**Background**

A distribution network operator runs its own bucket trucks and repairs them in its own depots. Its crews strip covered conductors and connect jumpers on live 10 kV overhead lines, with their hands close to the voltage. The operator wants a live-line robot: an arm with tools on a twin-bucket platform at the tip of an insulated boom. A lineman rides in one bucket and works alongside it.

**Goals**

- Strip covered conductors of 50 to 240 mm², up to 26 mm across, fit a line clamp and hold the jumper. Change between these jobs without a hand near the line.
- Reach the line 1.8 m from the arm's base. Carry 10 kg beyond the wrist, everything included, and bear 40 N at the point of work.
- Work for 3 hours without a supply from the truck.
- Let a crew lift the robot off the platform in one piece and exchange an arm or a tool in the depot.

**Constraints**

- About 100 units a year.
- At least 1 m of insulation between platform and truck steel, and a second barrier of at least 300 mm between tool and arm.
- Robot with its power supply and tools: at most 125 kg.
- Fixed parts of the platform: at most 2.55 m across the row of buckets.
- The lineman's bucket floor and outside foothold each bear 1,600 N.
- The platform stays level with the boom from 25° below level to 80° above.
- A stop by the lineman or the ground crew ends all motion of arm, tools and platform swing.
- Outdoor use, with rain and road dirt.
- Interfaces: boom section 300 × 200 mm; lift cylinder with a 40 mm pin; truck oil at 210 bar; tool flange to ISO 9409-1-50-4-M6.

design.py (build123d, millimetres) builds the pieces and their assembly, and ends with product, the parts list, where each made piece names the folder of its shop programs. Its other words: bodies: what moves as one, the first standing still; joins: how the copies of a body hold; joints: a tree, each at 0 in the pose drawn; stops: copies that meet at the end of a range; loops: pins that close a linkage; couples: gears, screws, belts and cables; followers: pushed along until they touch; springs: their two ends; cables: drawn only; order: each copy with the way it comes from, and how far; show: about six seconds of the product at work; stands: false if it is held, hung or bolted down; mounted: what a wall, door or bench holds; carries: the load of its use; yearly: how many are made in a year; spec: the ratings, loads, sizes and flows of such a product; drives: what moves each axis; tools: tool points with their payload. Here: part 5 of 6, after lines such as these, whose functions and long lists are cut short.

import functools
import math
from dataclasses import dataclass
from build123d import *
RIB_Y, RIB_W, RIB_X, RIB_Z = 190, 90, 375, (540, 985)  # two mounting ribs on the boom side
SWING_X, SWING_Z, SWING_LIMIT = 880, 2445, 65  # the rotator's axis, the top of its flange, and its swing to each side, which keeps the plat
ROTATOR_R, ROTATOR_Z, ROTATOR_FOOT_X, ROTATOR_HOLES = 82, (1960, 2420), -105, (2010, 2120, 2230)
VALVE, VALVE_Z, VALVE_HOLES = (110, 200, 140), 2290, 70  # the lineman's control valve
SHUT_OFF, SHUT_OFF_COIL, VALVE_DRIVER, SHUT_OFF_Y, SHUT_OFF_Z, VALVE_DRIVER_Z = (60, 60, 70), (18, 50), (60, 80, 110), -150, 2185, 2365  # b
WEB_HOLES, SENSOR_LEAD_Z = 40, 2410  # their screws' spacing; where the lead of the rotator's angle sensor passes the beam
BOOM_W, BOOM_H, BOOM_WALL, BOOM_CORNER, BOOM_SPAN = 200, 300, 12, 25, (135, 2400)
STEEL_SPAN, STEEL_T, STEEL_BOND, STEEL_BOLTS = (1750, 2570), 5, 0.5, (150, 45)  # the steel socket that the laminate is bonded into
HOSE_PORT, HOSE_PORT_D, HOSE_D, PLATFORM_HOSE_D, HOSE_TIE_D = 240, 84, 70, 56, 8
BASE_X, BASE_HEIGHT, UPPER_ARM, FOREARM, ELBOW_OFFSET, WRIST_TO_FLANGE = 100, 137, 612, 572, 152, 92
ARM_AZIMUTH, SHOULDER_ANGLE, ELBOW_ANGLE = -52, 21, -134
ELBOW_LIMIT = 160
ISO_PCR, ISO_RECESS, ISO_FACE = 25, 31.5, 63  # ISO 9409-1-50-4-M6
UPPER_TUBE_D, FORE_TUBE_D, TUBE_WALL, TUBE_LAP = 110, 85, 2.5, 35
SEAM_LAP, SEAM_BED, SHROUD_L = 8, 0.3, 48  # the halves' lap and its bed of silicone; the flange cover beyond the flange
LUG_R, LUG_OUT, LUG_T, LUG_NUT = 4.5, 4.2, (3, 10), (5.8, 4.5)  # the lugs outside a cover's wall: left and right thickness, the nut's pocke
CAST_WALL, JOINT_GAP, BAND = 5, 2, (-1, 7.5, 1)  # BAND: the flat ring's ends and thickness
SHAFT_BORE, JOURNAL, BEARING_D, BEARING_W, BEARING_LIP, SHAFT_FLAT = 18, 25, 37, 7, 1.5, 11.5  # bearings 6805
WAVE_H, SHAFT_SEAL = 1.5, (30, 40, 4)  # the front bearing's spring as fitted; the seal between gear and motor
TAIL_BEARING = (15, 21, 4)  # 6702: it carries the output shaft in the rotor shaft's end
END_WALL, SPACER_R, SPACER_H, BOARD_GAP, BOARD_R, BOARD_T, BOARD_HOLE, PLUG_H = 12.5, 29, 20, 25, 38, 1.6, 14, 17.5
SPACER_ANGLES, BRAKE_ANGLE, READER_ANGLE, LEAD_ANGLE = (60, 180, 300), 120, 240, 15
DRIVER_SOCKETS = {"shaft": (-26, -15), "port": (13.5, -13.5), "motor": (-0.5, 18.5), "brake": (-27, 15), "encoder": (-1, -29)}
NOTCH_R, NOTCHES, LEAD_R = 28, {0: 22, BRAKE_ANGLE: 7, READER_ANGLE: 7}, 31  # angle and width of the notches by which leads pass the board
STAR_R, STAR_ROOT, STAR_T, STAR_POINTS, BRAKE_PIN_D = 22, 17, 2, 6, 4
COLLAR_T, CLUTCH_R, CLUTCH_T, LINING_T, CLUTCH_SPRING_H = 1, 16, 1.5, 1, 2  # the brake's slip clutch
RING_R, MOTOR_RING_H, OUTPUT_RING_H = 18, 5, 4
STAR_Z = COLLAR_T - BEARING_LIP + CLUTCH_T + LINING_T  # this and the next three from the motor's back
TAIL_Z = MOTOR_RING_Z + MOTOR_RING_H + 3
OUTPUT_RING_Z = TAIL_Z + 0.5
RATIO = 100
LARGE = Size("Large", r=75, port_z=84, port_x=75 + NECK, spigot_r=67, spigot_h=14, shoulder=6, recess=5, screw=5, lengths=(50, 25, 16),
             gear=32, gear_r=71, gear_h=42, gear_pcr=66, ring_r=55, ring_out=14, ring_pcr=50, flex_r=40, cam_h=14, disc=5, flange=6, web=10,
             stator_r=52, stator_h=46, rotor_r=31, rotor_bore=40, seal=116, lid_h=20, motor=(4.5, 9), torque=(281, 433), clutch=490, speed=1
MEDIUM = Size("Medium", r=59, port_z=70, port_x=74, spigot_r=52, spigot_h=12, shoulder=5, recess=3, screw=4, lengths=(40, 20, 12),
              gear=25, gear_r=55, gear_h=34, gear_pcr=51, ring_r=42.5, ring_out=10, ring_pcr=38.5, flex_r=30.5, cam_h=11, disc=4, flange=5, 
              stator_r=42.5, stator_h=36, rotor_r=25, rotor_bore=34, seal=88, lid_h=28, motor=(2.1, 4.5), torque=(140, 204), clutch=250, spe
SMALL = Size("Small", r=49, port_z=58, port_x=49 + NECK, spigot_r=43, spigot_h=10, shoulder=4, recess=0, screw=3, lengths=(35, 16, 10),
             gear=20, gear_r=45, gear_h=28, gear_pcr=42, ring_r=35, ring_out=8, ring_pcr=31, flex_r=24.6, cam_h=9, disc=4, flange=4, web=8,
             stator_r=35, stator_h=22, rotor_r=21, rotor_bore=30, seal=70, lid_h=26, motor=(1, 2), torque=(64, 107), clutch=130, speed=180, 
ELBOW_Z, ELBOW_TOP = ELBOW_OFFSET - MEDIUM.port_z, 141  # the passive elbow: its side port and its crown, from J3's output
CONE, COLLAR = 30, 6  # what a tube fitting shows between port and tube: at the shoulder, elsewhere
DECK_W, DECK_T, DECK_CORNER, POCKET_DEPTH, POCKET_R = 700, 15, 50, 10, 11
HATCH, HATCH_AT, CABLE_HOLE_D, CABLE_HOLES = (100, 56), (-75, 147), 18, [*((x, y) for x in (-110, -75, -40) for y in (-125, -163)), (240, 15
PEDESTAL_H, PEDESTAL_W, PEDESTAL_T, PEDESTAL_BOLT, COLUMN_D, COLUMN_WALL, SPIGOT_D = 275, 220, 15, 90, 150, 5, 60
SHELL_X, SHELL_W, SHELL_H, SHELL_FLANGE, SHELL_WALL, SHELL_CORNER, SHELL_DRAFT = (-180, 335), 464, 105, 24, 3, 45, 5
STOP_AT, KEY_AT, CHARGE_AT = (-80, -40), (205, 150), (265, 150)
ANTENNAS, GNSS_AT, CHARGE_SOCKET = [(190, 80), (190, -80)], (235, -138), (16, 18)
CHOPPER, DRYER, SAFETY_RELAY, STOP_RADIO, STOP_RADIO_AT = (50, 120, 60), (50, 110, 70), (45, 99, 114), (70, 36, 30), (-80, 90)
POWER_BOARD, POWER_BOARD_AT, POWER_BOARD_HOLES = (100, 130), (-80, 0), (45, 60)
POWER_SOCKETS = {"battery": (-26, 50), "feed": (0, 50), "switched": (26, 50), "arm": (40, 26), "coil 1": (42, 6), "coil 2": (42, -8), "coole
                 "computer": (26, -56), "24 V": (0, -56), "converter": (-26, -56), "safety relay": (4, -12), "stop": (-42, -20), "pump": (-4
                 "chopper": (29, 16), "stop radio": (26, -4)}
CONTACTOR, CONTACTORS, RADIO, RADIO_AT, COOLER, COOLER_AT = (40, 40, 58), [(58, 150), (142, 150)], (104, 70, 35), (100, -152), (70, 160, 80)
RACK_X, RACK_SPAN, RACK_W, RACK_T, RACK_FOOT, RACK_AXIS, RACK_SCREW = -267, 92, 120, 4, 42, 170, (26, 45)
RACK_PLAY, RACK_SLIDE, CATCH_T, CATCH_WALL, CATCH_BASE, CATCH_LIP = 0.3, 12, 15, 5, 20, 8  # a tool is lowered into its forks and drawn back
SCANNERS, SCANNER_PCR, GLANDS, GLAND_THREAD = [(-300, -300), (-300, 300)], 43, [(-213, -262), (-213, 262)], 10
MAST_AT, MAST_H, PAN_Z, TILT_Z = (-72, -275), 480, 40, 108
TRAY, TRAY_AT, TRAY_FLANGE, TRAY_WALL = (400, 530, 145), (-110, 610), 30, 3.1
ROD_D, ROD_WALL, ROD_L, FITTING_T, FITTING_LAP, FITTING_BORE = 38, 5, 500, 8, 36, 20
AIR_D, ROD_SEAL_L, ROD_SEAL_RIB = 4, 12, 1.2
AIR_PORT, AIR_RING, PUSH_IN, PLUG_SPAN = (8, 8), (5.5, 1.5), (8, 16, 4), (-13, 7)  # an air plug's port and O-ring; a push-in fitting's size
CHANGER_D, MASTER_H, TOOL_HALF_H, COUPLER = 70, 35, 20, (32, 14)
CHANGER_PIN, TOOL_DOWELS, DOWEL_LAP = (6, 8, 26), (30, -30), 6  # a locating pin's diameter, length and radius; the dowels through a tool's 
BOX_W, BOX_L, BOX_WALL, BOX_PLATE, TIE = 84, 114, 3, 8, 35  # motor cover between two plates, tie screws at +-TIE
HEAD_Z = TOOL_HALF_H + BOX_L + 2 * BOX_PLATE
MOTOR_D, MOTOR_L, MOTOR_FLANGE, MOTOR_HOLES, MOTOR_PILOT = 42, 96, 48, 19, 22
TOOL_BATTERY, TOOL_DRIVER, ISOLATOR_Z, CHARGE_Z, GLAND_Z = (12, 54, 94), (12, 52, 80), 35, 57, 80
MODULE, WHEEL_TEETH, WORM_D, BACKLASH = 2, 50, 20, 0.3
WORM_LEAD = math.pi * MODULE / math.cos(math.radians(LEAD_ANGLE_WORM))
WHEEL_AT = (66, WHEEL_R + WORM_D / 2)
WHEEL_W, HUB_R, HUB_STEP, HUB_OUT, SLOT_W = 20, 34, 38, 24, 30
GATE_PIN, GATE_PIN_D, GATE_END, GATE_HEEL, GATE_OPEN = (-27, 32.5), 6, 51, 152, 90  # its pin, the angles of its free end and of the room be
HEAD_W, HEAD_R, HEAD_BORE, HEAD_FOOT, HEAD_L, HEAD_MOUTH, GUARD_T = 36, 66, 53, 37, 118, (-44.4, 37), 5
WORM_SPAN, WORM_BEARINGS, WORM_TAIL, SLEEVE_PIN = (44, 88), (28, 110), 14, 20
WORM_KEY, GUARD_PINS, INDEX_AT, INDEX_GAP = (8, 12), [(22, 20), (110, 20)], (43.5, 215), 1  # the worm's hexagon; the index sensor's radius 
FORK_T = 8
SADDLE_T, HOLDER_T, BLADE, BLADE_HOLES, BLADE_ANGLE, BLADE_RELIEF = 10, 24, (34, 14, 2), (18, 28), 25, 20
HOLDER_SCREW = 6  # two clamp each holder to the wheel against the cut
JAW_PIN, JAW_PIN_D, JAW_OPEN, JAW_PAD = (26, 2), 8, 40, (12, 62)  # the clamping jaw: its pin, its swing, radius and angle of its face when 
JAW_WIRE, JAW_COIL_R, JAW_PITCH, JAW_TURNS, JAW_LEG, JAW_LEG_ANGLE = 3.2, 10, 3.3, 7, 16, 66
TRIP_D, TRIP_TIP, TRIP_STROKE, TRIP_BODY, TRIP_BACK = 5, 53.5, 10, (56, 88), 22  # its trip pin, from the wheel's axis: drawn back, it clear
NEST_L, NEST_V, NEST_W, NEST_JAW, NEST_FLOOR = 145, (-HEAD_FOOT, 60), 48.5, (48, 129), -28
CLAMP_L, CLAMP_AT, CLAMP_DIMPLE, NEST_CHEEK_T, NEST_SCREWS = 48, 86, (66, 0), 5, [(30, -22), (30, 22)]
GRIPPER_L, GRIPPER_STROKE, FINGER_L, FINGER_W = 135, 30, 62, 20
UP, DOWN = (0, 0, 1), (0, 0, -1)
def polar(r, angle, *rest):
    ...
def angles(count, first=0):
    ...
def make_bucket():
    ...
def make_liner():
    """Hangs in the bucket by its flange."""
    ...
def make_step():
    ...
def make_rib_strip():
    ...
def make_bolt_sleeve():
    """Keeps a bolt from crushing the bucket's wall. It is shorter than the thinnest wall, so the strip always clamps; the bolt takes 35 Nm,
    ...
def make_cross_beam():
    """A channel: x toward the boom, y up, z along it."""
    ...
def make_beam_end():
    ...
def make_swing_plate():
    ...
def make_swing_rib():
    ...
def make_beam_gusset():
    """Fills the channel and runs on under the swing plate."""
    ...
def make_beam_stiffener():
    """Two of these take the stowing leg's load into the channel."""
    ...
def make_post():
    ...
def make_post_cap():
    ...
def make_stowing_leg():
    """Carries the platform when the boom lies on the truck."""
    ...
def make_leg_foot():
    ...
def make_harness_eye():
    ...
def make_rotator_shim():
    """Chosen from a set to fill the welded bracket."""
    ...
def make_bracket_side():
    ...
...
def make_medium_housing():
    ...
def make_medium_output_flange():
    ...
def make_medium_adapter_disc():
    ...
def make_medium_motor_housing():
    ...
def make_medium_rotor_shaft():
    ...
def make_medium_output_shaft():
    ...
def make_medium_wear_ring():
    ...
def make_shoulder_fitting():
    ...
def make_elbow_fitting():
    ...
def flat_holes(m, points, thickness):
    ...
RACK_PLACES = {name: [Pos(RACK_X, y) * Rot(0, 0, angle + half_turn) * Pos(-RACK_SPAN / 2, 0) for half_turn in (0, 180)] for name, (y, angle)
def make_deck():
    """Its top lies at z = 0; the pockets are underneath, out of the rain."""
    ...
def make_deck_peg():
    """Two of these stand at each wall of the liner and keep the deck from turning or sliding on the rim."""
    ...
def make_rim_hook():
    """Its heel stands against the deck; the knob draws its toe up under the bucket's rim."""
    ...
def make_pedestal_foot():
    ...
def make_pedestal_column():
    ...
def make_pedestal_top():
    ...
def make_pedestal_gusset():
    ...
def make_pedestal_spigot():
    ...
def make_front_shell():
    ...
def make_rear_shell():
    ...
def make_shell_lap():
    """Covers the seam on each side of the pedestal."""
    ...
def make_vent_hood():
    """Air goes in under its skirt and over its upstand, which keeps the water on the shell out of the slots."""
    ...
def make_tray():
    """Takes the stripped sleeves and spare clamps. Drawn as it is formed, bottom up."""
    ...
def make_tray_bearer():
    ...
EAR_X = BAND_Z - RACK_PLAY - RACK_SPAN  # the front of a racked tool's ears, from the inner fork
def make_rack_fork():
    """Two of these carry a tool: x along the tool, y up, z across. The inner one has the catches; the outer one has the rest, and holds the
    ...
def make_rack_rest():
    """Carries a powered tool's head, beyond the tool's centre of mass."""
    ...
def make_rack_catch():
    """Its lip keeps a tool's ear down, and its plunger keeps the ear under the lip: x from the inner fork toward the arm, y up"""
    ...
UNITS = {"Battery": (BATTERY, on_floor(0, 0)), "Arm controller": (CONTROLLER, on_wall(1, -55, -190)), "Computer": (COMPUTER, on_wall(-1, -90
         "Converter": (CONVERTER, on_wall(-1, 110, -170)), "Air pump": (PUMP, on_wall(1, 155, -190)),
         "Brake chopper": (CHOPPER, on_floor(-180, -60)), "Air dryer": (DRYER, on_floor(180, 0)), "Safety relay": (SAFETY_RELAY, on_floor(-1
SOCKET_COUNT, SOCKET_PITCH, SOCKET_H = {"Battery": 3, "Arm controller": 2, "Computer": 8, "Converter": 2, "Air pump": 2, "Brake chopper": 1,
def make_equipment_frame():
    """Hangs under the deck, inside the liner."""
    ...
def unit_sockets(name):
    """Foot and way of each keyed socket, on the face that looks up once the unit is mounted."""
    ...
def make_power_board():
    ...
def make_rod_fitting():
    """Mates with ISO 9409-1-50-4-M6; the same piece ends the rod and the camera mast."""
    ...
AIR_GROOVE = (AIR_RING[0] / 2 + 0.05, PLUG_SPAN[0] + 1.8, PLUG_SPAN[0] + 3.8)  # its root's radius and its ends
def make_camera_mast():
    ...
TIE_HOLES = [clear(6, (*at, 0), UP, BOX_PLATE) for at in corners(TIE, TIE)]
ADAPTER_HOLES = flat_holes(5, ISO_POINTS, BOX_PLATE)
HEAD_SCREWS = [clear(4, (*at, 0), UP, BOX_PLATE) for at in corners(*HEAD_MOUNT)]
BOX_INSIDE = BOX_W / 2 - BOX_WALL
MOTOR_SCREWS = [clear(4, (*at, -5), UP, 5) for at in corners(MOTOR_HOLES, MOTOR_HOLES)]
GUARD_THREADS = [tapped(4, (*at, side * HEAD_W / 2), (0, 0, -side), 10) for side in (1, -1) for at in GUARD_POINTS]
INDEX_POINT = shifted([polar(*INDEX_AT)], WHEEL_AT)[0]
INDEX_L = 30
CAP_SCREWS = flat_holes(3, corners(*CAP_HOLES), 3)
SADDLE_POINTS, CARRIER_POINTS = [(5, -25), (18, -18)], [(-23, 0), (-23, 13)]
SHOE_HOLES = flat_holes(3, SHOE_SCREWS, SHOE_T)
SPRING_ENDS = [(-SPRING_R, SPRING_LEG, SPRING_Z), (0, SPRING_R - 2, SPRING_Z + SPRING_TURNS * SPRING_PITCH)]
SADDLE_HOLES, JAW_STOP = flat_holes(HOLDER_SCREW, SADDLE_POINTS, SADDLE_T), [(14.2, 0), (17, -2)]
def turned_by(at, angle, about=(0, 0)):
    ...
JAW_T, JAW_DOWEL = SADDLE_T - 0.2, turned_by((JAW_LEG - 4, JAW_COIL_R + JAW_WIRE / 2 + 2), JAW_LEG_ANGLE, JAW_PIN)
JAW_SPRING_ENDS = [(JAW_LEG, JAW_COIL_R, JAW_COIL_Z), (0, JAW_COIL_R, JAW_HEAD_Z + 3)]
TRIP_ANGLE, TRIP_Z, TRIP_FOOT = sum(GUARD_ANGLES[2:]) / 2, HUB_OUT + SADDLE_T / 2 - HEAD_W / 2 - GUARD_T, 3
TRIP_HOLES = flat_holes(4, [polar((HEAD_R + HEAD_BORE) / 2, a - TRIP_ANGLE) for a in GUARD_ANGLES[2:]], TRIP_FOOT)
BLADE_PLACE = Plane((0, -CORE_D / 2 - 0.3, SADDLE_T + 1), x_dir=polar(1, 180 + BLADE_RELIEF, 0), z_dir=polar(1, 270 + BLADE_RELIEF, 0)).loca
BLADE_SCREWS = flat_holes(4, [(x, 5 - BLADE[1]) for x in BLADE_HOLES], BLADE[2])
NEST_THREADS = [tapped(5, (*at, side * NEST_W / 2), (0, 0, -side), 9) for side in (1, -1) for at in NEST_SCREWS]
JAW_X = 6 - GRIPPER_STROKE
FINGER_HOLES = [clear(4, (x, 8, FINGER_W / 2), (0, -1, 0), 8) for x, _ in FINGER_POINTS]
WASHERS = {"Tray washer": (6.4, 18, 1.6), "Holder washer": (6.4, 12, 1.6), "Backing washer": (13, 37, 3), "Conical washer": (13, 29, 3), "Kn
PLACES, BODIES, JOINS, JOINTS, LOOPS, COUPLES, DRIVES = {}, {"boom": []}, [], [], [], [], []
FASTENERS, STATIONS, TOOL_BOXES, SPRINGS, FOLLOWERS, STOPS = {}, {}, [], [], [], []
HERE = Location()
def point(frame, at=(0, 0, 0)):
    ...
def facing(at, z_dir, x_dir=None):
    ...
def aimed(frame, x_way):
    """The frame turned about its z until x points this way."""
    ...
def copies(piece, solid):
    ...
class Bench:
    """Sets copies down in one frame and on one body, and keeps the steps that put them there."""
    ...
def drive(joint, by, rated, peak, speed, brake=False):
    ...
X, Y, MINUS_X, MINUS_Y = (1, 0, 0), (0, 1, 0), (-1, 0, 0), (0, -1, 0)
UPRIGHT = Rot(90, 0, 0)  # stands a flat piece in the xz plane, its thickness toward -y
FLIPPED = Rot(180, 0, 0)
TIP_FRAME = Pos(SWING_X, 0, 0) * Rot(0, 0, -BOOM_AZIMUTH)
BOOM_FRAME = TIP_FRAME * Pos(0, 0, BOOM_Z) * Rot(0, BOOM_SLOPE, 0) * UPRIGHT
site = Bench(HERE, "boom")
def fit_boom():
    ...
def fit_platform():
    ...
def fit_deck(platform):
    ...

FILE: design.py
def build_module(s, name, housing_frame, flange_frame, case_body, output_body):
    """One joint, built aside from the motor outward. Gives its bench and the three parts of its gear."""
    size, spin = s.name, f"{name} rotor"
    module = Bench(housing_frame, case_body)
    case = module.put(f"{size} housing")

    shaft_bench = module.aside(body=spin)
    shaft = shaft_bench.put(f"{size} rotor shaft")
    magnets = shaft_bench.put(f"{size} rotor", travel=90, glue=shaft)
    motor = module.aside()
    can = motor.put(f"{size} motor housing")
    motor.bearing("6805", Pos(0, 0, bore_groove(s)[2]), (shaft, spin), (can, case_body), DOWN, 80)
    motor.put("Bore circlip", Pos(0, 0, bore_groove(s)[1] + 0.1), DOWN, 80, snap=can)
    coils = motor.put(f"{size} stator", come=DOWN, glue=can)
    motor.take(f"{name} rotor", shaft_bench, DOWN, 110)
    wall = motor.aside()
    wall.put("Shaft seal", Pos(0, 0, s.can_z + 2.5 - SHAFT_SEAL[2]), press=wall.put(f"{size} adapter disc"))
    motor.take(f"{name} adapter", wall, DOWN, 70)
    motor.put(f"{size} O-ring", Pos(0, 0, s.gear_z + SEAL_GROOVE[1] - SEAL_CORD / 2), DOWN)
    turned = housing_frame.inverse() * flange_frame
    flex, rigid, cam = motor.unit([(f"{size} flexspline", HERE, case_body), (f"{size} rigid ring", turned, output_body), (f"{size} wave generator", HERE, spin)], DOWN, 70)
    JOINS.append([cam, shaft, "press"])
    module.take(f"{name} motor", motor, DOWN, 140)
    module.screws("Cap screw", s.screw, s.lengths[0], gear_holes(s, s.shoulder + s.ring_out, 0))

    output = Bench(flange_frame, output_body)
    flange = output.put(f"{size} output flange")
    module.bearing("6805", Pos(0, 0, s.shoulder - BEARING_W), (shaft, spin), (None, output_body), DOWN, 30)
    output.put("Wave spring", Pos(0, 0, s.shoulder - BEARING_W - WAVE_H))
    tube = output.put(f"{size} output shaft", travel=40, glue=flange)
    module.take(f"{name} output", output, DOWN, 170)
    module.on(turned, output_body).screws("Cap screw", s.screw, s.lengths[1], output_screw_holes(s))

    back, reach = module.on(Pos(0, 0, s.back_z)), s.end_z - s.back_z + 15
    tail, z = back.on(body=spin), -BEARING_LIP
    lining, stack, star = ("Friction washer", LINING_T), {}, f"{name} brake star"
    for piece, height in (("Bearing collar", COLLAR_T), ("Clutch plate", CLUTCH_T), lining, ("Brake star", STAR_T), lining, ("Clutch plate", CLUTCH_T),
                          (f"{size} clutch spring", CLUTCH_SPRING_H), ("Motor encoder ring", MOTOR_RING_H)):
        stack[piece] = tail.on(body=star if piece == "Brake star" else spin).put(piece, Pos(0, 0, z), UP, reach)
        z += height
    tail.joint(f"{name} clutch", star, (0, 0, STAR_Z), holds_by=[stack["Friction washer"], stack["Brake star"]])
    tail.put("Shaft circlip", Pos(0, 0, z), UP, reach, snap=shaft)
    back.bearing("6702", Pos(0, 0, TAIL_Z - TAIL_BEARING[2]), (None, output_body), (shaft, spin), UP, reach)
    back.on(body=output_body).put("Output encoder ring", Pos(0, 0, OUTPUT_RING_Z), UP, reach, glue=tube)
    back.unit([("Brake solenoid", Rot(0, 0, BRAKE_ANGLE), None), ("Brake pin", Rot(0, 0, BRAKE_ANGLE), None)], UP, reach)
    back.put("Encoder head", Rot(0, 0, READER_ANGLE), path=[polar(3, READER_ANGLE, 0), (0, 0, reach)])
    back.screws("Cap screw", 2.5, 8, flat_holes(2.5, ear_points(BRAKE_ANGLE) + ear_points(READER_ANGLE), 2.5))
    back.several("Spacer M3x25", [Pos(polar(SPACER_R, a)) for a in SPACER_ANGLES], UP, reach)
    back.put("Driver board", Pos(0, 0, BOARD_GAP), UP, reach)
    back.several("Spacer M3x20", [Pos(polar(SPACER_R, a, BOARD_GAP + BOARD_T)) for a in SPACER_ANGLES], UP, reach)
    module.put(f"{size} flat ring", come=DOWN, press=case)
    module.put(f"{size} wear ring", Pos(0, 0, JOINT_GAP - 1.5), DOWN)
    module.on(turned, output_body).pin(3, 10, (s.spigot_r - 6, 0, -3), X, flange)

    drive(name, (coils, magnets), *s.torque, s.speed, True)
    return module, (cam, flex, rigid)


def build_link(name, start, ends, tube, sleeve, tube_d, length):
    """A link tube with its sleeve between two bonded fittings, each (piece, size, what it shows). Gives its bench and the place of its far end."""
    link, (_, _, near), (_, _, far) = start.aside(), *ends
    pipe = link.put(tube, Pos(0, 0, near))
    end = Pos(0, 0, near + length + far) * FLIPPED * Rot(0, 0, 180 * (name == "forearm"))
    for k, ((piece, s, show), at, come) in enumerate(zip(ends, (HERE, end), (DOWN, UP)), 1):
        if come == UP:
            link.put(sleeve, Pos(0, 0, near + 0.25), UP, length + 20)
        pinned = link.aside(at)
        stub = pinned.put(piece)
        pinned.pin(3, 10, (s.spigot_r - 6, 0, -3), X, stub)
        pinned.pin(3, 10, (tube_d / 2 - 10.1, 0, show + 5), X, stub)
        link.take(f"{name} fitting {k}", pinned, come)
        JOINS.append([stub, pipe, "glue"])
    return link, start.frame * end


def mate(s, socket):
    socket.screws("Countersunk screw", s.screw, s.lengths[2], socket_holes(s), 0.3)


COVER_WAYS = {"Shoulder": [(24, 0), (4, 3.5), (10, 4.7), (6, 2.8), (LARGE.barrel_r, 0)], "Forearm": [(28, 0), (30, 20), (12, 150)]}  # past the arm's foot, and past the last wrist


def fit_cover(cover, case, r, lugs):
    halves = []
    for side, half in ((1, "left"), (-1, "right")):
        path = [(0, side * y, z) for y, z in COVER_WAYS.get(cover, [])]
        halves.append(case.put(f"{cover} cover {half}", come=(0, side, 0), travel=r + 20, path=path, glue=halves[:]))
    pocket = SEAM_LAP / 2 - LUG_T[1] + LUG_NUT[1]
    case.several("Nylon nut M3", [facing((x, pocket, z), MINUS_Y, UP) for (x, z), _ in lugs], MINUS_Y, 10)
    case.screws("Nylon screw", 3, 12, lug_holes(lugs))


def close_module(s, case, cover):
    case.put(f"{s.name} lid", travel=40)
    case.screws("Cap screw", 3, 8, lid_holes(s))
    fit_cover(cover, case, s.barrel_r, joint_lugs(s))


def add_joint(name, s, case, output, limits=(-360, 360)):
    """At base and shoulder the housing moves and the output stands."""
    carried = name in ("base", "shoulder")
    module, (cam, flex, rigid) = build_module(s, name, case.frame, output.frame, case.body, output.body)
    case.take(f"{name} module", module, UP if carried else MINUS_X, 30)
    (output if carried else case).joint(name, (case if carried else output).body, range=list(limits))
    module.joint(f"{name} rotor", f"{name} rotor")
    COUPLES.append({"follows": f"{name} rotor", "drive": name, "ratio": (RATIO + 1) * (-1 if carried else 1), "between": [cam, flex if carried else rigid], "unit": True})
    STATIONS[name] = (s, case, output)


def in_plane(angle):
    """A direction in the arm's plane, so far above level."""
    return polar(math.cos(math.radians(angle)), ARM_AZIMUTH, math.sin(math.radians(angle)))


def fit_arm(deck):
    """Mates the modules from the foot outward; forearm and wrists are built and covered on the bench. Gives the bench on the tool flange, and that flange."""
    foot = deck.on(Pos(BASE_X, 0, PEDESTAL_H + FOOT_H))
    foot.put("Arm foot")
    foot.screws("Cap screw", 8, 25, FOOT_BOLTS)
    base = site.on(aimed(foot.frame, polar(1, ARM_AZIMUTH + 90, 0)), "shoulder link")
    add_joint("base", LARGE, base, foot)
    mate(LARGE, foot)
    shoulder = site.on(aimed(base.frame * port(LARGE), in_plane(SHOULDER_ANGLE)), "upper arm")
    add_joint("shoulder", LARGE, shoulder, base.on(port(LARGE)))
    mate(LARGE, base.on(port(LARGE)))

    start = shoulder.on(port(LARGE))
    link, end = build_link("upper arm", start, (("Shoulder fitting", LARGE, CONE), ("Elbow fitting", MEDIUM, COLLAR)), "Upper arm tube", "Upper arm sleeve", UPPER_TUBE_D, UPPER_TUBE_L)
    start.take("upper arm link", link)
    mate(LARGE, start)
    elbow = site.on(end * port(MEDIUM).inverse(), "upper arm")
    knuckle = site.on(aimed(elbow.frame, in_plane(SHOULDER_ANGLE + ELBOW_ANGLE)), "forearm")
    add_joint("elbow", MEDIUM, elbow, knuckle, (ELBOW_ANGLE - ELBOW_LIMIT, ELBOW_ANGLE + ELBOW_LIMIT))
    mate(MEDIUM, elbow.on(port(MEDIUM)))
    knuckle.put("Elbow", come=DOWN)
    mate(MEDIUM, knuckle)

    start = knuckle.on(ELBOW_PORT)
    link, end = build_link("forearm", start, [("Forearm fitting", SMALL, COLLAR)] * 2, "Forearm tube", "Forearm sleeve", FORE_TUBE_D, FORE_TUBE_L)
    forearm, hand, wrists = Bench(HERE, "forearm", link.steps), site.aside(), []
    for name, bench, case_body, output_body, lid_way in (("wrist 1", forearm, "forearm", "wrist link 1", DOWN), ("wrist 2", hand, "wrist link 1", "wrist link 2", X), ("wrist 3", hand, "wrist link 2", "tool", UP)):
        wrists.append(bench.on(end * port(SMALL).inverse(), case_body))
        end = aimed(wrists[-1].frame, lid_way)
        add_joint(name, SMALL, wrists[-1], bench.on(end, output_body))
    cap = hand.aside(end, "tool")
    flange = cap.put("Tool flange")
    cap.put("Push-in fitting", Pos(FLANGE_AIRWAY[1].at))
    hand.on(end).take("tool flange", cap, DOWN)
    for socket in (wrists[0].on(port(SMALL)), wrists[2].on(port(SMALL)), hand.on(end, "tool")):
        mate(SMALL, socket)
    hand.on(end, "tool").put("Flange cover", come=DOWN, travel=60, glue=flange)
    close_module(SMALL, wrists[2], "Wrist")
    second = forearm.on(wrists[1].frame, wrists[1].body)
    second.take("outer wrist", hand, MINUS_X)
    mate(SMALL, second.on(port(SMALL)))
    close_module(SMALL, second, "Wrist")
    close_module(SMALL, wrists[0], "Forearm")
    start.take("forearm", link, path=[(0, 0, SMALL.spigot_h + 2), (120, 50, 0), (0, 200, -85)])
    mate(SMALL, start)

    close_module(LARGE, base, "Base")
    close_module(LARGE, shoulder, "Shoulder")
    fit_cover("Lower elbow", knuckle, MEDIUM.r, ELBOW_LUGS)
    close_module(MEDIUM, elbow, "Upper elbow")
    return site.on(end * Pos(0, 0, -FLANGE_H) * FLIPPED, "tool"), flange


def fit_rod(hand, flange):
    rod, far = hand.aside(), Pos(0, 0, ROD_L + 2 * FITTING_T)
    tube = rod.put("Insulating rod", Pos(0, 0, FITTING_T))
    ends = [(end, end.put("Rod fitting", come=DOWN, glue=tube)) for end in (rod, rod.on(far * FLIPPED))]
    for end, socket in ends:
        end.put("Rod seal", Pos(0, 0, FITTING_T + FITTING_LAP - ROD_SEAL_L), DOWN, press=socket)
    core = rod.place("Rod core", Pos(0, 0, FITTING_T))
    rod.steps.append({"put": [core], "in_place": "poured"})
    JOINS.append([core, tube, "glue"])
    for (end, socket), name in zip(ends, ("inner air plug", "outer air plug")):
        parts = end.aside()
        plug = parts.put("Air plug")
        parts.put("Air O-ring", Pos(0, 0, sum(AIR_GROOVE[1:]) / 2), DOWN, 10)
        parts.put("Push-in fitting", Pos(0, 0, PLUG_SPAN[1]))
        end.take(name, parts, DOWN)
        JOINS.append([plug, socket, "glue"])
    hand.pin(6, 12, (ISO_PCR, 0, -6.5), UP, flange)
    hand.take("insulating rod", rod, travel=SHROUD_L + 30)
    hand.flange_screws()
    changer = hand.aside(far)
    master = changer.put("Changer master")
    changer.pin(6, 12, (ISO_PCR, 0, 6.5), DOWN, master)
    hand.take("changer master", changer)
    hand.on(far * FLIPPED).flange_screws()
    return hand.on(far * Pos(0, 0, MASTER_H)), master


def tool_back(tool, name):
    """Changer plate and adapter, dowelled to each other and to the back of a tool. Gives the two."""
    back = tool.aside()
    half = back.put("Changer plate")
    for x in TOOL_DOWELS:
        back.pin(4, 20, (x, 0, TOOL_HALF_H - DOWEL_LAP), UP, half)
    adapter = back.put("Tool adapter", Pos(0, 0, TOOL_HALF_H))
    back.on(Pos(0, 0, TOOL_HALF_H)).screws("Cap screw", 5, 16, ADAPTER_HOLES)
    tool.take(f"{name} adapter", back, DOWN)
    return half, adapter


def tool_drive(tool, name, head, motor_piece, spin, cover_piece):
    """Motor plate, gear motor, battery, radio driver and cover, behind a tool's head. Two dowels set the motor on the head's bore."""
    for x in TOOL_DOWELS:
        tool.pin(4, 20, (x, 0, HEAD_Z + DOWEL_LAP), DOWN, head)
    face = tool.on(Pos(0, 0, HEAD_Z - BOX_PLATE))
    face.put("Motor plate", come=DOWN)
    face.screws("Cap screw", 4, 16, HEAD_SCREWS)
    motor = face.unit([(motor_piece, HERE, None), (f"{motor_piece} shaft", HERE, spin)], DOWN)
    face.screws("Cap screw", 4, 12, MOTOR_SCREWS)
    box = tool.aside(Pos(0, 0, TOOL_HALF_H + BOX_PLATE))
    cover = box.put(cover_piece)
    panel = [("Isolator", "Panel nut", ISOLATOR_Z), ("Tool charging socket", "Small panel nut", CHARGE_Z), *[("Cable gland", "Gland nut", GLAND_Z)] * (name == "stripper")]
    for piece, nut_piece, z in panel:
        box.on(facing((BOX_W / 2, 0, z), X, UP)).panel(piece, nut_piece, BOX_WALL, [(0, 0, -18), (100, 0, 0)])
    for piece, angle, (_, _, length) in (("Tool battery", 0, TOOL_BATTERY), ("Tool driver", 180, TOOL_DRIVER)):
        box.put(piece, Rot(0, 0, angle) * Pos(0, BOX_INSIDE - 0.15, BOX_L - length - 0.15), UP, 120)
    tool.take(f"{name} cover", box, DOWN, 130)
    back = tool_back(tool, name)
    tool.on(Pos(0, 0, TOOL_HALF_H)).screws("Cap screw", 6, 130, TIE_HOLES)
    TOOL_BOXES.append(box)
    return motor, cover, back


HEAD_FRAME = facing((0, 0, HEAD_Z), Y, UP)  # of a tool's head: x forward, y up
AXIAL = Pos(0, 0, HEAD_Z)  # of what turns in it: z forward, x up


def fit_jaw(hub, wheel):
    """Spring and jaw go on their pin, which is then pressed into the wheel."""
    coil, parts = Pos(JAW_PIN) * Rot(0, 0, JAW_LEG_ANGLE), hub.aside()
    pin = parts.put("Jaw pin", coil)
    spring = parts.put("Jaw spring", coil, DOWN)
    lever = parts.aside(Pos(0, 0, SADDLE_T - JAW_T), "clamping jaw")
    jaw = lever.put("Clamping jaw")
    lever.pin(4, 20, (*JAW_DOWEL, 0.5), UP, jaw)
    parts.take("jaw lever", lever, DOWN)
    hub.take("clamping jaw", parts)
    JOINS.append([pin, wheel, "press"])
    SPRINGS.append({"copy": spring, "from": ["clamping jaw", point(hub.frame * coil, JAW_SPRING_ENDS[0])], "to": ["wheel", point(hub.frame * coil, JAW_SPRING_ENDS[1])]})
    return jaw


def build_stripper(frame):
    tool = Bench(frame, "tool")
    head, axial = tool.on(HEAD_FRAME), tool.on(AXIAL)
    housing_copy = head.put("Stripper housing")

    parts = head.aside(Pos(WHEEL_AT), "wheel")
    wheel = parts.put("Worm wheel")
    gate = parts.on(Pos(GATE_PIN) * Rot(0, 0, GATE_OPEN) * Pos(-Vector(GATE_PIN)), "gate")
    gate.put("Wheel gate")
    shoe = gate.put("Gate shoe", Pos(0, 0, WHEEL_W / 2))
    gate.on(Pos(0, 0, WHEEL_W / 2)).screws("Button screw", 3, 8, SHOE_HOLES)
    pivot = parts.on(Pos(GATE_PIN))
    pivot.put("Gate pin", Rot(0, 0, 90), press=wheel)
    spring = pivot.put("Gate spring")
    SPRINGS.append({"copy": spring, "from": ["gate", point(pivot.frame, SPRING_ENDS[0])], "to": ["wheel", point(pivot.frame, SPRING_ENDS[1])]})
    head.take("worm wheel", parts)

    shaft = axial.aside(body="worm")
    worm = shaft.put("Worm")
    shaft.bearing("6000", Pos(0, 0, WORM_BEARINGS[0]), (worm, "worm"), (housing_copy, "tool"), DOWN, 30)
    shaft.put("Drive sleeve", come=DOWN)
    shaft.pin(3, 16, (0, -8, SLEEVE_PIN), Y, worm)
    axial.take("worm", shaft, DOWN, 140, lead=WORM_LEAD, at=point(axial.frame))
    axial.bearing("6000", Pos(0, 0, WORM_BEARINGS[1]), (worm, "worm"), (housing_copy, "tool"), UP, 30)
    axial.put("Bearing spacer", come=DOWN)
    axial.put("Bearing cap", Pos(0, 0, HEAD_L))
    axial.on(Pos(0, 0, HEAD_L)).screws("Cap screw", 3, 10, CAP_SCREWS)

    for at in GUARD_PINS:
        head.pin(5, 45, (*at, -22.5), UP, housing_copy)
    head.put("Side guard", Pos(0, 0, HEAD_W / 2))
    head.put("Side guard", Pos(0, 0, -HEAD_W / 2 - GUARD_T), DOWN)
    head.put("Guide fork", Pos(0, 0, -HEAD_W / 2 - GUARD_T - FORK_T), DOWN)
    trip = head.on(Pos(*WHEEL_AT, HEAD_W / 2 + GUARD_T) * Rot(0, 0, TRIP_ANGLE))
    solenoid = trip.unit([("Trip solenoid", HERE, None), ("Trip pin", HERE, "trip pin")])
    trip.screws("Cap screw", 4, 16, TRIP_HOLES)
    under_fork, under_trip = GUARD_THREADS[-4:-2], GUARD_THREADS[4:6]
    head.screws("Cap screw", 4, 12, [hole for hole in GUARD_THREADS if hole not in under_fork + under_trip], -GUARD_T)
    head.screws("Cap screw", 4, 20, under_fork, -GUARD_T - FORK_T)
    head.put("Index sensor", Pos(*INDEX_POINT, -WHEEL_W / 2 - INDEX_GAP), DOWN)
    head.put("Small panel nut", Pos(*INDEX_POINT, -HEAD_W / 2 - GUARD_T) * FLIPPED, DOWN)
    hub = head.on(Pos(*WHEEL_AT, HUB_OUT), "wheel")
    saddle = hub.put("Fixed holder")
    hub.screws("Cap screw", HOLDER_SCREW, 20, SADDLE_HOLES)
    hub.put("Blade holder")
    hub.several("Holder washer", [Pos(*at, HOLDER_T) for at in CARRIER_POINTS])
    hub.screws("Cap screw", HOLDER_SCREW, 35, flat_holes(HOLDER_SCREW, CARRIER_POINTS, HOLDER_T), -WASHERS["Holder washer"][2])
    hub.on(BLADE_PLACE).put("Blade", come=MINUS_Y)
    hub.on(BLADE_PLACE).screws("Cap screw", 4, 8, BLADE_SCREWS)
    jaw = fit_jaw(hub, wheel)
    motor, _, (half, _) = tool_drive(tool, "stripper", housing_copy, "Stripper motor", "worm", "Yellow motor cover")

    axial.joint("stripper worm", "worm")
    head.joint("stripper wheel", "wheel", (*WHEEL_AT, 0))
    parts.joint("wheel gate", "gate", (*GATE_PIN, 0), range=[-GATE_OPEN, 0])
    FOLLOWERS.append({"joint": "wheel gate", "between": [shoe, housing_copy], "toward": 1})
    hub.joint("clamping jaw", "clamping jaw", (*JAW_PIN, 0), range=[-JAW_OPEN, 0])
    STOPS.append({"joint": "clamping jaw", "at": 0, "between": [jaw, saddle]})
    trip.joint("jaw trip", "trip pin", (TRIP_BODY[0], 0, TRIP_Z), MINUS_X, "slide", range=[0, TRIP_STROKE])
    FOLLOWERS.append({"joint": "clamping jaw", "between": [jaw, solenoid[1]], "toward": 1})
    COUPLES.append({"follows": "stripper wheel", "drive": "stripper worm", "ratio": -1 / WHEEL_TEETH, "between": [wheel, worm]})
    drive("stripper worm", motor, 0.7, 1.8, 9000)
    drive("jaw trip", solenoid, 3, 8, 100)
    return tool, half


def build_connecting_tool(frame):
    tool = Bench(frame, "platform")
    head, axial = tool.on(HEAD_FRAME), tool.on(AXIAL)
    nest = head.put("Clamp nest")
    shaft = axial.aside(body="socket")
    socket = shaft.put("Drive socket")
    shaft.bearing("6803", HERE, (socket, "socket"), (nest, "platform"), DOWN, 20)
    axial.take("drive socket", shaft, DOWN)
    motor, cover, (_, adapter) = tool_drive(tool, "connecting tool", nest, "Socket motor", "socket", "Motor cover")
    head.put("Nest cheek", Pos(0, 0, NEST_W / 2))
    head.put("Nest cheek", Pos(0, 0, -NEST_W / 2 - NEST_CHEEK_T), DOWN)
    head.screws("Cap screw", 5, 12, NEST_THREADS, -NEST_CHEEK_T)
    plungers = [head.plunger((*CLAMP_DIMPLE, side * CLAMP_L / 2), (0, 0, -side)) for side in (1, -1)]
    clamp = [tool.place("Line clamp", HEAD_FRAME), tool.place("Clamp bolt", AXIAL, "socket")]
    head.step(clamp, path=[(15, 0, 0), (0, 120, 0)])
    JOINS.extend([clamp[0], plunger, "snap"] for plunger in plungers)
    axial.joint("clamp socket", "socket")
    drive("clamp socket", motor, 15, 22, 300)
    return tool, [cover] * 2, adapter


def build_gripper(frame):
    tool = Bench(frame, "platform")
    case = tool.on(Pos(0, 0, TOOL_HALF_H + BOX_PLATE) * Rot(0, 0, 90))
    parts = case.unit([("Gripper", HERE, None), ("Gripper jaw", HERE, "jaw")])
    case.put("Gripper band", come=DOWN, travel=BOX_L + 10, glue=parts[0])
    _, adapter = tool_back(tool, "gripper")
    tool.on(Pos(0, 0, TOOL_HALF_H)).screws("Cap screw", 6, 16, TIE_HOLES)
    for body, at in (("platform", Pos(6, 0, GRIPPER_L)), ("jaw", Pos(JAW_X + 12, 0, GRIPPER_L) * Rot(0, 0, 180))):
        finger = case.on(at * Pos(0, FINGER_W / 2) * UPRIGHT, body)
        finger.put("Finger", come=Y)
        finger.screws("Cap screw", 4, 16, FINGER_HOLES)
    case.joint("gripper", "jaw", (0, 0, GRIPPER_L), X, "slide", range=[18 - GRIPPER_STROKE, GRIPPER_STROKE - 12])
    drive("gripper", parts, 150, 200, 40, True)
    return tool, [parts[0]] * 2, adapter


def fit_tools(deck, berths, changer, master):
    stripper, half = build_stripper(changer.frame)
    changer.take("stripper", stripper)
    JOINS.append([half, master, "snap"])  # sprung balls lock it, and air draws them back
    for name, build in (("connecting tool", build_connecting_tool), ("gripper", build_gripper)):
        tool, carried, adapter = build(deck.frame * RACK_PLACES[name][0] * facing((RACK_SPAN + EAR_X + TOOL_HALF_H + BOX_PLATE, 0, RACK_AXIS), MINUS_X, UP))
        deck.on(RACK_PLACES[name][0]).take(name, tool, path=[(-RACK_SLIDE, 0, 0), (0, 0, 160)])
        supports, plungers = berths[name]
        JOINS.extend([piece, support, "rests"] for piece, support in zip(carried, supports))
        JOINS.extend([adapter, plunger, "snap"] for plunger in plungers)


boom_socket = fit_boom()
platform_bench = fit_platform()
deck_bench, rack_berths = fit_deck(platform_bench)
hand_bench, tool_flange = fit_arm(deck_bench)
changer_bench, changer_master = fit_rod(hand_bench, tool_flange)
fit_tools(deck_bench, rack_berths, changer_bench, changer_master)


# ==== Cables and hoses; only the truck's hoses, their ties and the tray's show. A bundle of hoses or wires is drawn as one

CABLES = []
RED, ORANGE_LEAD, GREY, GREEN, BLUE = "red rubber", "#d9701e plastic", "grey plastic", "#2a8a3c plastic", "#3b78c4 plastic"
LANE = 2.7  # trunk and air hose lie side by side, so far from a shaft's axis


def cable(d, through, finish="black rubber"):
    CABLES.append({"d": d, "finish": finish, "through": through})


def wire(bench, d, *bends, finish="black rubber"):
    cable(d, bench.legs(d, *bends), finish)


def arch(start, end, height, *by):
    """The bends of a lead that leaves and arrives upright, and lies level between."""
    return [start, *((*tuple(at)[:2], height) for at in (start, *by, end)), end]


def lay_hoses():
    rotator, boom = site.on(body="bracket"), site.on(BOOM_FRAME)
    rise, bend = site.on(TIP_FRAME * UPRIGHT), rotator.on(TIP_FRAME * UPRIGHT)
    strapped = ((130, 2385, 0), MINUS_X)
    cable(HOSE_D, boom.legs(HOSE_D, (STEEL_SPAN[1], HOSE_LANE), (HOSE_PORT, HOSE_LANE), (HOSE_PORT, BOOM_H / 2 + 32)) + rise.run(((349, 1924), (0.28, 0.96)), ((376, 2075), (0, 1)))
          + bend.run(((311, 2290), (-0.6, 0.8)), strapped, ((ROTATOR_R, 2385), MINUS_X)))
    lowest = ((345, -60, 1635), MINUS_X)
    for bench, d, (at, _) in ((bend, HOSE_D, strapped), (platform_bench, PLATFORM_HOSE_D, lowest)):
        tie = bench.on(facing(at, X))
        cable(HOSE_TIE_D, tie.run(*((polar((d + HOSE_TIE_D) / 2, a), polar(1, a + 90)) for a in [*angles(8), 355])), ORANGE_LEAD)
    inlet, outlet = ((RIB_X - SHUT_OFF[0] / 2, SHUT_OFF_Y, SHUT_OFF_Z + side * SHUT_OFF[2] / 2) for side in (-1, 1))
    pressure_dip = [((410, -110, 1545), (-0.3, 0, -1)), ((362, -110, 1480), MINUS_X), ((318, -110, 1545), (-0.2, 0, 1))]
    for d, y, z, dip, end in ((PLATFORM_HOSE_D, -60, 2235, [lowest], (RIB_X - VALVE[0] / 2, -30, VALVE_Z - VALVE[2] / 2)), (14, -110, 2180, pressure_dip, inlet)):
        hang = [((640, y, 2080), (-0.1, 0, -1)), ((625, y, 1850), (-0.3, 0, -1)), ((520, y, 1690), (-0.8, 0, -0.6)), *dip, ((175, y, 1810), UP), (end, UP)]
        cable(d, rotator.run((Vector(SWING_X, 0, z) + Vector(polar(ROTATOR_R - 6, 240)), (-0.7, -1, 0)), ((SWING_X - 140, -135, z - 20), (-1, 0.1, -0.5))) + platform_bench.run(*hang))
    wire(platform_bench, 14, outlet, (*outlet[:2], VALVE_Z - 20), (outlet[0], -VALVE[1] / 2, VALVE_Z - 20))

    # The valve driver's leads: to the shut-off valve's coil, to the swing's section and to the rotator's angle sensor
    x, side, coil_x, flange_z = RIB_X - VALVE[0] / 2, SHUT_OFF_Y + VALVE_DRIVER[1] / 2, RIB_X - SHUT_OFF[0] - SHUT_OFF_COIL[1] / 2, SWING_Z - 12
    wire(platform_bench, 4, *arch((x, SHUT_OFF_Y - 15, VALVE_DRIVER_Z - VALVE_DRIVER[2] / 2), (coil_x, SHUT_OFF_Y, SHUT_OFF_Z + SHUT_OFF_COIL[0]), VALVE_Z - 30), finish=GREY)
    wire(platform_bench, 4, (x, side, VALVE_DRIVER_Z + 15), (x, -74, VALVE_DRIVER_Z + 15), finish=GREY)
    wire(platform_bench, 4, (outlet[0], side, SENSOR_LEAD_Z), (outlet[0], 0, SENSOR_LEAD_Z), (RIB_X + 120, 0, SENSOR_LEAD_Z), (RIB_X + 180, 0, flange_z), (SWING_X - 112, 0, flange_z), finish=GREY)
    for x, y, sway in ((-230, 780, -10), (-150, 800, 25), (-70, 760, 10)):
        under = -DECK_T - TRAY[2]
        cable(6, deck_bench.run(((x, y, under), DOWN), ((x + sway, y, under - 110), (sway, 0, -60))))

def lay_deck():
    """Gives the first legs of trunk and air hose, up to the arm's base."""
    deck, top = deck_bench, SPACER_H + BOARD_T
    board = {name: (POWER_BOARD_AT[0] + x, POWER_BOARD_AT[1] + y, top) for name, (x, y) in POWER_SOCKETS.items()}
    (battery, charging, enable), controller, computer, converter, pump, chopper, dryer, relay = ([tuple((Pos(0, 0, -DECK_T) * at * Pos(Vector(foot) + Vector(along) * SOCKET_H)).position) for foot, along in unit_sockets(name)]
                                                         for name, (_, at) in UNITS.items())
    holes = CABLE_HOLES

    def through_deck(d, start, high, hole, low, end, finish="black rubber", by=()):
        wire(deck, d, *arch(start, (*hole, 0), high, *by)[:-1], *arch((*hole, 0), end, low)[1:], finish=finish)

    through_deck(8, board["battery"], 62, (HATCH_AT[0] - 15, HATCH_AT[1] - 12), -90, battery, RED)
    through_deck(5, board["controller"], 48, (HATCH_AT[0] - 36, HATCH_AT[1] + 10), -60, controller[0])
    through_deck(4, board["pump"], 76, (HATCH_AT[0] + 20, HATCH_AT[1] + 20), -35, pump[0])
    through_deck(7, board["safety relay"], 86, (HATCH_AT[0] - 3, HATCH_AT[1] + 16), -48, relay[0], GREY)
    through_deck(5, board["chopper"], 54, (HATCH_AT[0] + 8, HATCH_AT[1] - 12), -76, chopper[0], RED, [(-67, 44)])
    through_deck(5, board["converter"], 46, holes[0], -58, converter[0], RED)
    through_deck(5, board["24 V"], 46, holes[2], -44, converter[1])
    through_deck(5, board["computer"], 46, holes[4], -75, computer[1])
    through_deck(6, (*CHARGE_AT, SHELL_H - CHARGE_SOCKET[1]), 50, (holes[6][0] + 2.2, holes[6][1] - 1), -84, charging, RED)
    through_deck(3, (*KEY_AT, SHELL_H - 36), 40, (holes[6][0] - 3, holes[6][1] + 2), -100, enable, GREY)

    first, second = ([(x + side * 10, y, CONTACTOR[2] + 6) for side in (-1, 1)] for x, y in CONTACTORS)
    wire(deck, 6, *arch(board["feed"], first[0], 94), finish=RED)
    wire(deck, 6, *arch(first[1], second[0], 88), finish=RED)
    wire(deck, 6, *arch(second[1], board["switched"], 84, (second[1][0], 112), (-10, 112)), finish=RED)
    for (x, y), name, lane, z in zip(CONTACTORS, ("coil 1", "coil 2"), (-26, -20), (40, 48)):
        start, face = board[name], y - CONTACTOR[1] / 2
        wire(deck, 3, start, (*start[:2], z), (lane + 8, start[1], z), (lane + 8, face - 14, z), (x, face - 14, z), (x, face, z))
    wire(deck, 4, *arch(board["stop"], (*STOP_AT, SHELL_H - 36), 56), finish=GREY)
    wire(deck, 4, *arch(board["stop radio"], (*STOP_RADIO_AT, STOP_RADIO[2]), 62), finish=GREY)

    near, lane = RADIO_AT[0] - RADIO[0] / 2, -PEDESTAL_W / 2 - 3
    wire(deck, 4, board["radio"], (*board["radio"][:2], 36), (-16, -80, 36), (-16, -134, 28), (near, -134, 28))
    wire(deck, 4, board["cooler"], (*board["cooler"][:2], 44), (-8, board["cooler"][1], 44), (-8, lane, 44), (COOLER_AT[0] - 20, lane, 44), (COOLER_AT[0] - 20, -COOLER[1] / 2, 44))
    for at, z, by in zip(ANTENNAS, (72, 78), ([(212, 45), (212, -110)], [])):
        wire(deck, 3, *arch((*at, SHELL_H - 12), (RADIO_AT[0] + 2 * (z - 60), RADIO_AT[1], RADIO[2]), z, *by))
    wire(deck, 3, (*GNSS_AT, SHELL_H - 12), (*GNSS_AT, 22), (RADIO_AT[0] + RADIO[0] / 2, GNSS_AT[1], 22))
    wire(deck, 5, (near, holes[5][1], 24), (*holes[5], 24), *arch((*holes[5], 0), computer[0], -30)[1:], finish=GREEN)
    for hole, socket, y, z in ((holes[3], computer[2], -196, 50), (holes[1], computer[4], -190, 64)):  # coolant to and from the computer's cold plate
        x = COOLER_AT[0] + 10 + (z - 50)
        wire(deck, 7, (x, -COOLER[1] / 2, z), (x, -150, z), (x - 45, y, z), (hole[0] + 45, y, z), (*hole, z), (*hole, -30), (*socket[:2], -80), socket, finish=BLUE)

    wire(deck, 5, *arch(controller[1], computer[3], -68), finish=GREEN)
    for at, gland, socket, z in zip(SCANNERS, GLANDS, (computer[6], computer[5]), (-60, -36)):
        start = Vector(*at, 40) + (Vector(gland) - Vector(at)).normalized() * 38
        wire(deck, 5, start, (*gland, 40), *arch((*gland, 0), socket, z, (gland[0], -140))[1:])
    wire(deck, 5, *arch((*MAST_AT, MAST_H + 2 * FITTING_T + 6), computer[7], -80, (-215, -235), (-215, -165)))

    wire(deck, AIR_D, *arch(pump[1], dryer[1], -112), finish=BLUE)
    hatch = (HATCH_AT[0] + 36, HATCH_AT[1] - 12)
    return (deck.legs(5, *arch(board["arm"], (*hatch, 0), 66)[:-1], *arch((*hatch, 0), (BASE_X, -LANE, PEDESTAL_H), -50)[1:]),
            deck.legs(AIR_D, *arch(dryer[0], (BASE_X, LANE, PEDESTAL_H), -62)))


def lay_module(s, case):
    """The leads of motor, brake and encoders rise through the board's notches and plug in on its top."""
    top = s.board_z + BOARD_T
    winding, notch = polar(s.winding_r, LEAD_ANGLE), polar(max(LEAD_R, s.winding_r), LEAD_ANGLE)
    rise = case.run(((*winding, s.stator_z + s.stator_h), UP), ((*winding, s.back_z), UP))
    cable(s.lead, rise + case.legs(s.lead, *arch((*notch, s.board_z), (*DRIVER_SOCKETS["motor"], top), top + PLUG_H + 3 * s.lead)), ORANGE_LEAD)
    for name, d, angle, height in (("brake", 1.5, BRAKE_ANGLE, 13), ("encoder", 2, READER_ANGLE, READER_H)):
        wire(case, d, *arch(polar(LEAD_R, angle, s.back_z + height), (*DRIVER_SOCKETS[name], top), top + 10 + 3 * d), finish=GREY)


def backward(through):
    return [[body, at, [-v for v in along]] for body, at, along in through[::-1]]


def lay_arm(trunk, hose):
    """Base and shoulder are entered by the shaft and left by the side port, the other joints the other way round."""
    d = 5
    for name, (s, case, _) in STATIONS.items():
        lay_module(s, case)
        top, low, onward = s.board_z + BOARD_T, s.recess - s.spigot_h, name in ("base", "shoulder")

        def beside_motor(size, y):
            x = s.can_r + size / 2 + 0.3
            return [(x, y, top + PLUG_H + 3 * size), (x, y, s.port_z), (max(s.port_x - s.spigot_h, x + 3 * size), y, s.port_z)]

        def by_shaft(size):
            return case.legs(size, (0, -LANE, low + 25), *arch((0, -LANE, top), (*DRIVER_SOCKETS["shaft"], top), top + PLUG_H + 3 * size)[1:])

        def by_port(size):
            start, (bend, *down) = (*DRIVER_SOCKETS["port"], top), beside_motor(size, -LANE)
            return case.legs(size, *arch(start, bend, bend[2])[:-1], *down)

        bend, *down = beside_motor(AIR_D, LANE)
        air = case.legs(AIR_D, (0, LANE, low + 25 + PUSH_IN[1]), (0, LANE, bend[2]), bend, *down)
        hose += air if onward else backward(air)
        cable(d, trunk + (by_shaft(d) if onward else backward(by_port(d))))
        d = 4 if s is SMALL or name == "elbow" else 5
        trunk = by_port(d) if onward else backward(by_shaft(d))
        if name == "elbow":
            knuckle = STATIONS[name][2]
            trunk += knuckle.legs(d, (0, -LANE, -20), (0, -LANE, -ELBOW_Z), (MEDIUM.port_x + 40, -LANE, -ELBOW_Z))
            hose += knuckle.legs(d, (0, LANE, -20), (0, LANE, -ELBOW_Z), (MEDIUM.port_x + 40, LANE, -ELBOW_Z))
    socket_z, plug_z = -FLANGE_H - FLANGE_AIRWAY[1].at[2], PLUG_SPAN[1] + 2
    cable(AIR_D, hose + hand_bench.run(((0, 0, socket_z - PUSH_IN[1]), UP), ((0, 0, socket_z - 2), UP)), BLUE)
    wire(hand_bench, AIR_D, (0, 0, plug_z), (0, 0, ROD_L + 2 * FITTING_T - plug_z), finish=BLUE)


def lay_tool(box):
    battery, driver = ((side * (BOX_INSIDE - size[0] / 2), BOX_L - size[2] - 0.15) for side, size in ((1, TOOL_BATTERY), (-1, TOOL_DRIVER)))
    lane = BOX_W / 2 - 13
    wire(box, 2, *arch((-4, *battery), (-4, *driver), 4))
    for y, end in ((1.5, battery), (-1.5, driver)):  # the plus lead goes by the isolator
        wire(box, 2, *arch((lane, y, ISOLATOR_Z - 4.8), (13, *end), 12.5), finish=RED)
    for x in (2, 6, 10):  # the motor's three phases
        wire(box, 2, *arch((x, *driver), (x, -6, BOX_L - MOTOR_L), 8), finish=ORANGE_LEAD)
    wire(box, 2.5, *arch((-12, *driver), (-12, -6, BOX_L - MOTOR_L), 8), finish=GREY)  # its encoder
    wire(box, 2, (lane, 3.2, CHARGE_Z), (lane, 16, CHARGE_Z), *arch((lane, 16, 0), (18, *battery), 12.5)[1:], finish=GREY)


def lay_stripper(box):
    """The leads of index sensor and trip, outside the wheel's sweep and through the gland to the driver."""
    head, top, lane = changer_bench.on(HEAD_FRAME), 76, BOX_W / 2 - 17
    gland, end = GLAND_Z - BOX_L - BOX_PLATE, -WHEEL_W / 2 - INDEX_GAP - INDEX_L
    side = HEAD_W / 2 + GUARD_T + 8
    coil = [(*turned_by((75, y), TRIP_ANGLE, WHEEL_AT), side) for y in (-7, -25)]
    for k, (x, way_out) in enumerate(((16, [(*INDEX_POINT, end), (*INDEX_POINT, end - 10), (gland, top, end - 10)]),
                                      (19, [*coil, (122, -6, side), (4, -6, side), (4, top, side), (gland, top, side)]))):
        y = 3 * k - 1.5
        inside = [(BOX_W / 2, y, GLAND_Z), (lane, y, GLAND_Z), (lane, -14 - y, GLAND_Z - 16), *arch((lane, -14 - y, 0), (x, TOOL_DRIVER[0] / 2 - BOX_INSIDE, BOX_L - TOOL_DRIVER[2] - 0.15), 17)[1:]]
        cable(2.5, head.legs(2.5, *way_out, (gland, top, y), (gland, BOX_W / 2 + 18, y)) + box.legs(2.5, *inside))


lay_hoses()
lay_arm(*lay_deck())
for tool_box in TOOL_BOXES:
    lay_tool(tool_box)
lay_stripper(TOOL_BOXES[0])


if __name__ == "__main__":
    assembly = Compound(children=[
        *copies("Boom", make_boom()),  # Boom
        *copies("Boom bulkhead", make_boom_bulkhead()),  # Boom bulkhead
        *copies("Boom cheek", make_boom_cheek()),  # Boom cheek
        *copies("Cheek pad", make_cheek_pad()),  # Cheek pad
        *copies("Boom socket half", make_boom_socket_half()),  # Boom socket half
        *copies("Boom lug", make_boom_lug()),  # Boom lug
        *copies("Hose drum", make_hose_drum()),  # Hose drum
        *copies("Bracket side", make_bracket_side()),  # Bracket side
        *copies("Pivot tube", make_pivot_tube()),  # Pivot tube
        *copies("Eye boss", make_eye_boss()),  # Eye boss
        *copies("Hose rail", make_hose_rail()),  # Hose rail
        *copies("Tip pin", make_tip_pin()),  # Tip pin
        *copies("Lift pin", make_lift_pin()),  # Lift pin
        *copies("Anchor pin", make_anchor_pin()),  # Anchor pin
        *copies("Eye pin", make_eye_pin()),  # Eye pin
        *copies("Pin keeper", make_pin_keeper()),  # Pin keeper
        *copies("Small pin keeper", make_small_pin_keeper()),  # Small pin keeper
        *copies("Rotator shim", make_rotator_shim()),  # Rotator shim
        *copies("Cross beam", make_cross_beam()),  # Cross beam
        *copies("Beam end", make_beam_end()),  # Beam end
        *copies("Swing plate", make_swing_plate()),  # Swing plate
        *copies("Post", make_post()),  # Post
        *copies("Post cap", make_post_cap()),  # Post cap
        *copies("Swing rib", make_swing_rib()),  # Swing rib
        *copies("Beam gusset", make_beam_gusset()),  # Beam gusset
        *copies("Beam stiffener", make_beam_stiffener()),  # Beam stiffener
        *copies("Harness eye", make_harness_eye()),  # Harness eye
        *copies("Stowing leg", make_stowing_leg()),  # Stowing leg
        *copies("Leg foot", make_leg_foot()),  # Leg foot
        *copies("Bucket", make_bucket()),  # Bucket
        *copies("Rib strip", make_rib_strip()),  # Rib strip
        *copies("Bolt sleeve", make_bolt_sleeve()),  # Bolt sleeve
        *copies("Step", make_step()),  # Step
        *copies("Liner", make_liner()),  # Liner
        *copies("Deck", make_deck()),  # Deck
        *copies("Deck peg", make_deck_peg()),  # Deck peg
        *copies("Equipment frame", make_equipment_frame()),  # Equipment frame
        *copies("Pedestal foot", make_pedestal_foot()),  # Pedestal foot
        *copies("Pedestal column", make_pedestal_column()),  # Pedestal column
        *copies("Pedestal gusset", make_pedestal_gusset()),  # Pedestal gusset
        *copies("Pedestal top", make_pedestal_top()),  # Pedestal top
        *copies("Pedestal spigot", make_pedestal_spigot()),  # Pedestal spigot
        *copies("Power board", make_power_board()),  # Power board
        *copies("Rear shell", make_rear_shell()),  # Rear shell
        *copies("Vent hood", make_vent_hood()),  # Vent hood
        *copies("Front shell", make_front_shell()),  # Front shell
        *copies("Shell lap", make_shell_lap()),  # Shell lap
        *copies("Rack fork", make_rack_fork()),  # Rack fork
        *copies("Rack rest", make_rack_rest()),  # Rack rest
        *copies("Rack catch", make_rack_catch()),  # Rack catch
        *copies("Camera mast", make_camera_mast()),  # Camera mast
        *copies("Rod fitting", make_rod_fitting()),  # Rod fitting
        *copies("Tray", make_tray()),  # Tray
        *copies("Tray bearer", make_tray_bearer()),  # Tray bearer
        *copies("Rim hook", make_rim_hook()),  # Rim hook
        *copies("Arm foot", make_arm_foot()),  # Arm foot
        *copies("Large housing", make_large_housing()),  # Large housing
        *copies("Large rotor shaft", make_large_rotor_shaft()),  # Large rotor shaft
        *copies("Large motor housing", make_large_motor_housing()),  # Large motor housing
        *copies("Large adapter disc", make_large_adapter_disc()),  # Large adapter disc
        *copies("Large output flange", make_large_output_flange()),  # Large output flange
        *copies("Large output shaft", make_large_output_shaft()),  # Large output shaft
        *copies("Bearing collar", make_bearing_collar()),  # Bearing collar
        *copies("Clutch plate", make_clutch_plate()),  # Clutch plate
        *copies("Brake star", make_brake_star()),  # Brake star
        *copies("Driver board", make_driver_board()),  # Driver board
        *copies("Large wear ring", make_large_wear_ring()),  # Large wear ring
        *copies("Upper arm tube", make_upper_arm_tube()),  # Upper arm tube
        *copies("Shoulder fitting", make_shoulder_fitting()),  # Shoulder fitting
        *copies("Upper arm sleeve", make_upper_arm_sleeve()),  # Upper arm sleeve
        *copies("Elbow fitting", make_elbow_fitting()),  # Elbow fitting
        *copies("Medium housing", make_medium_housing()),  # Medium housing
        *copies("Medium rotor shaft", make_medium_rotor_shaft()),  # Medium rotor shaft
        *copies("Medium motor housing", make_medium_motor_housing()),  # Medium motor housing
        *copies("Medium adapter disc", make_medium_adapter_disc()),  # Medium adapter disc
        *copies("Medium output flange", make_medium_output_flange()),  # Medium output flange
        *copies("Medium output shaft", make_medium_output_shaft()),  # Medium output shaft
        *copies("Medium wear ring", make_medium_wear_ring()),  # Medium wear ring
        *copies("Elbow", make_elbow()),  # Elbow
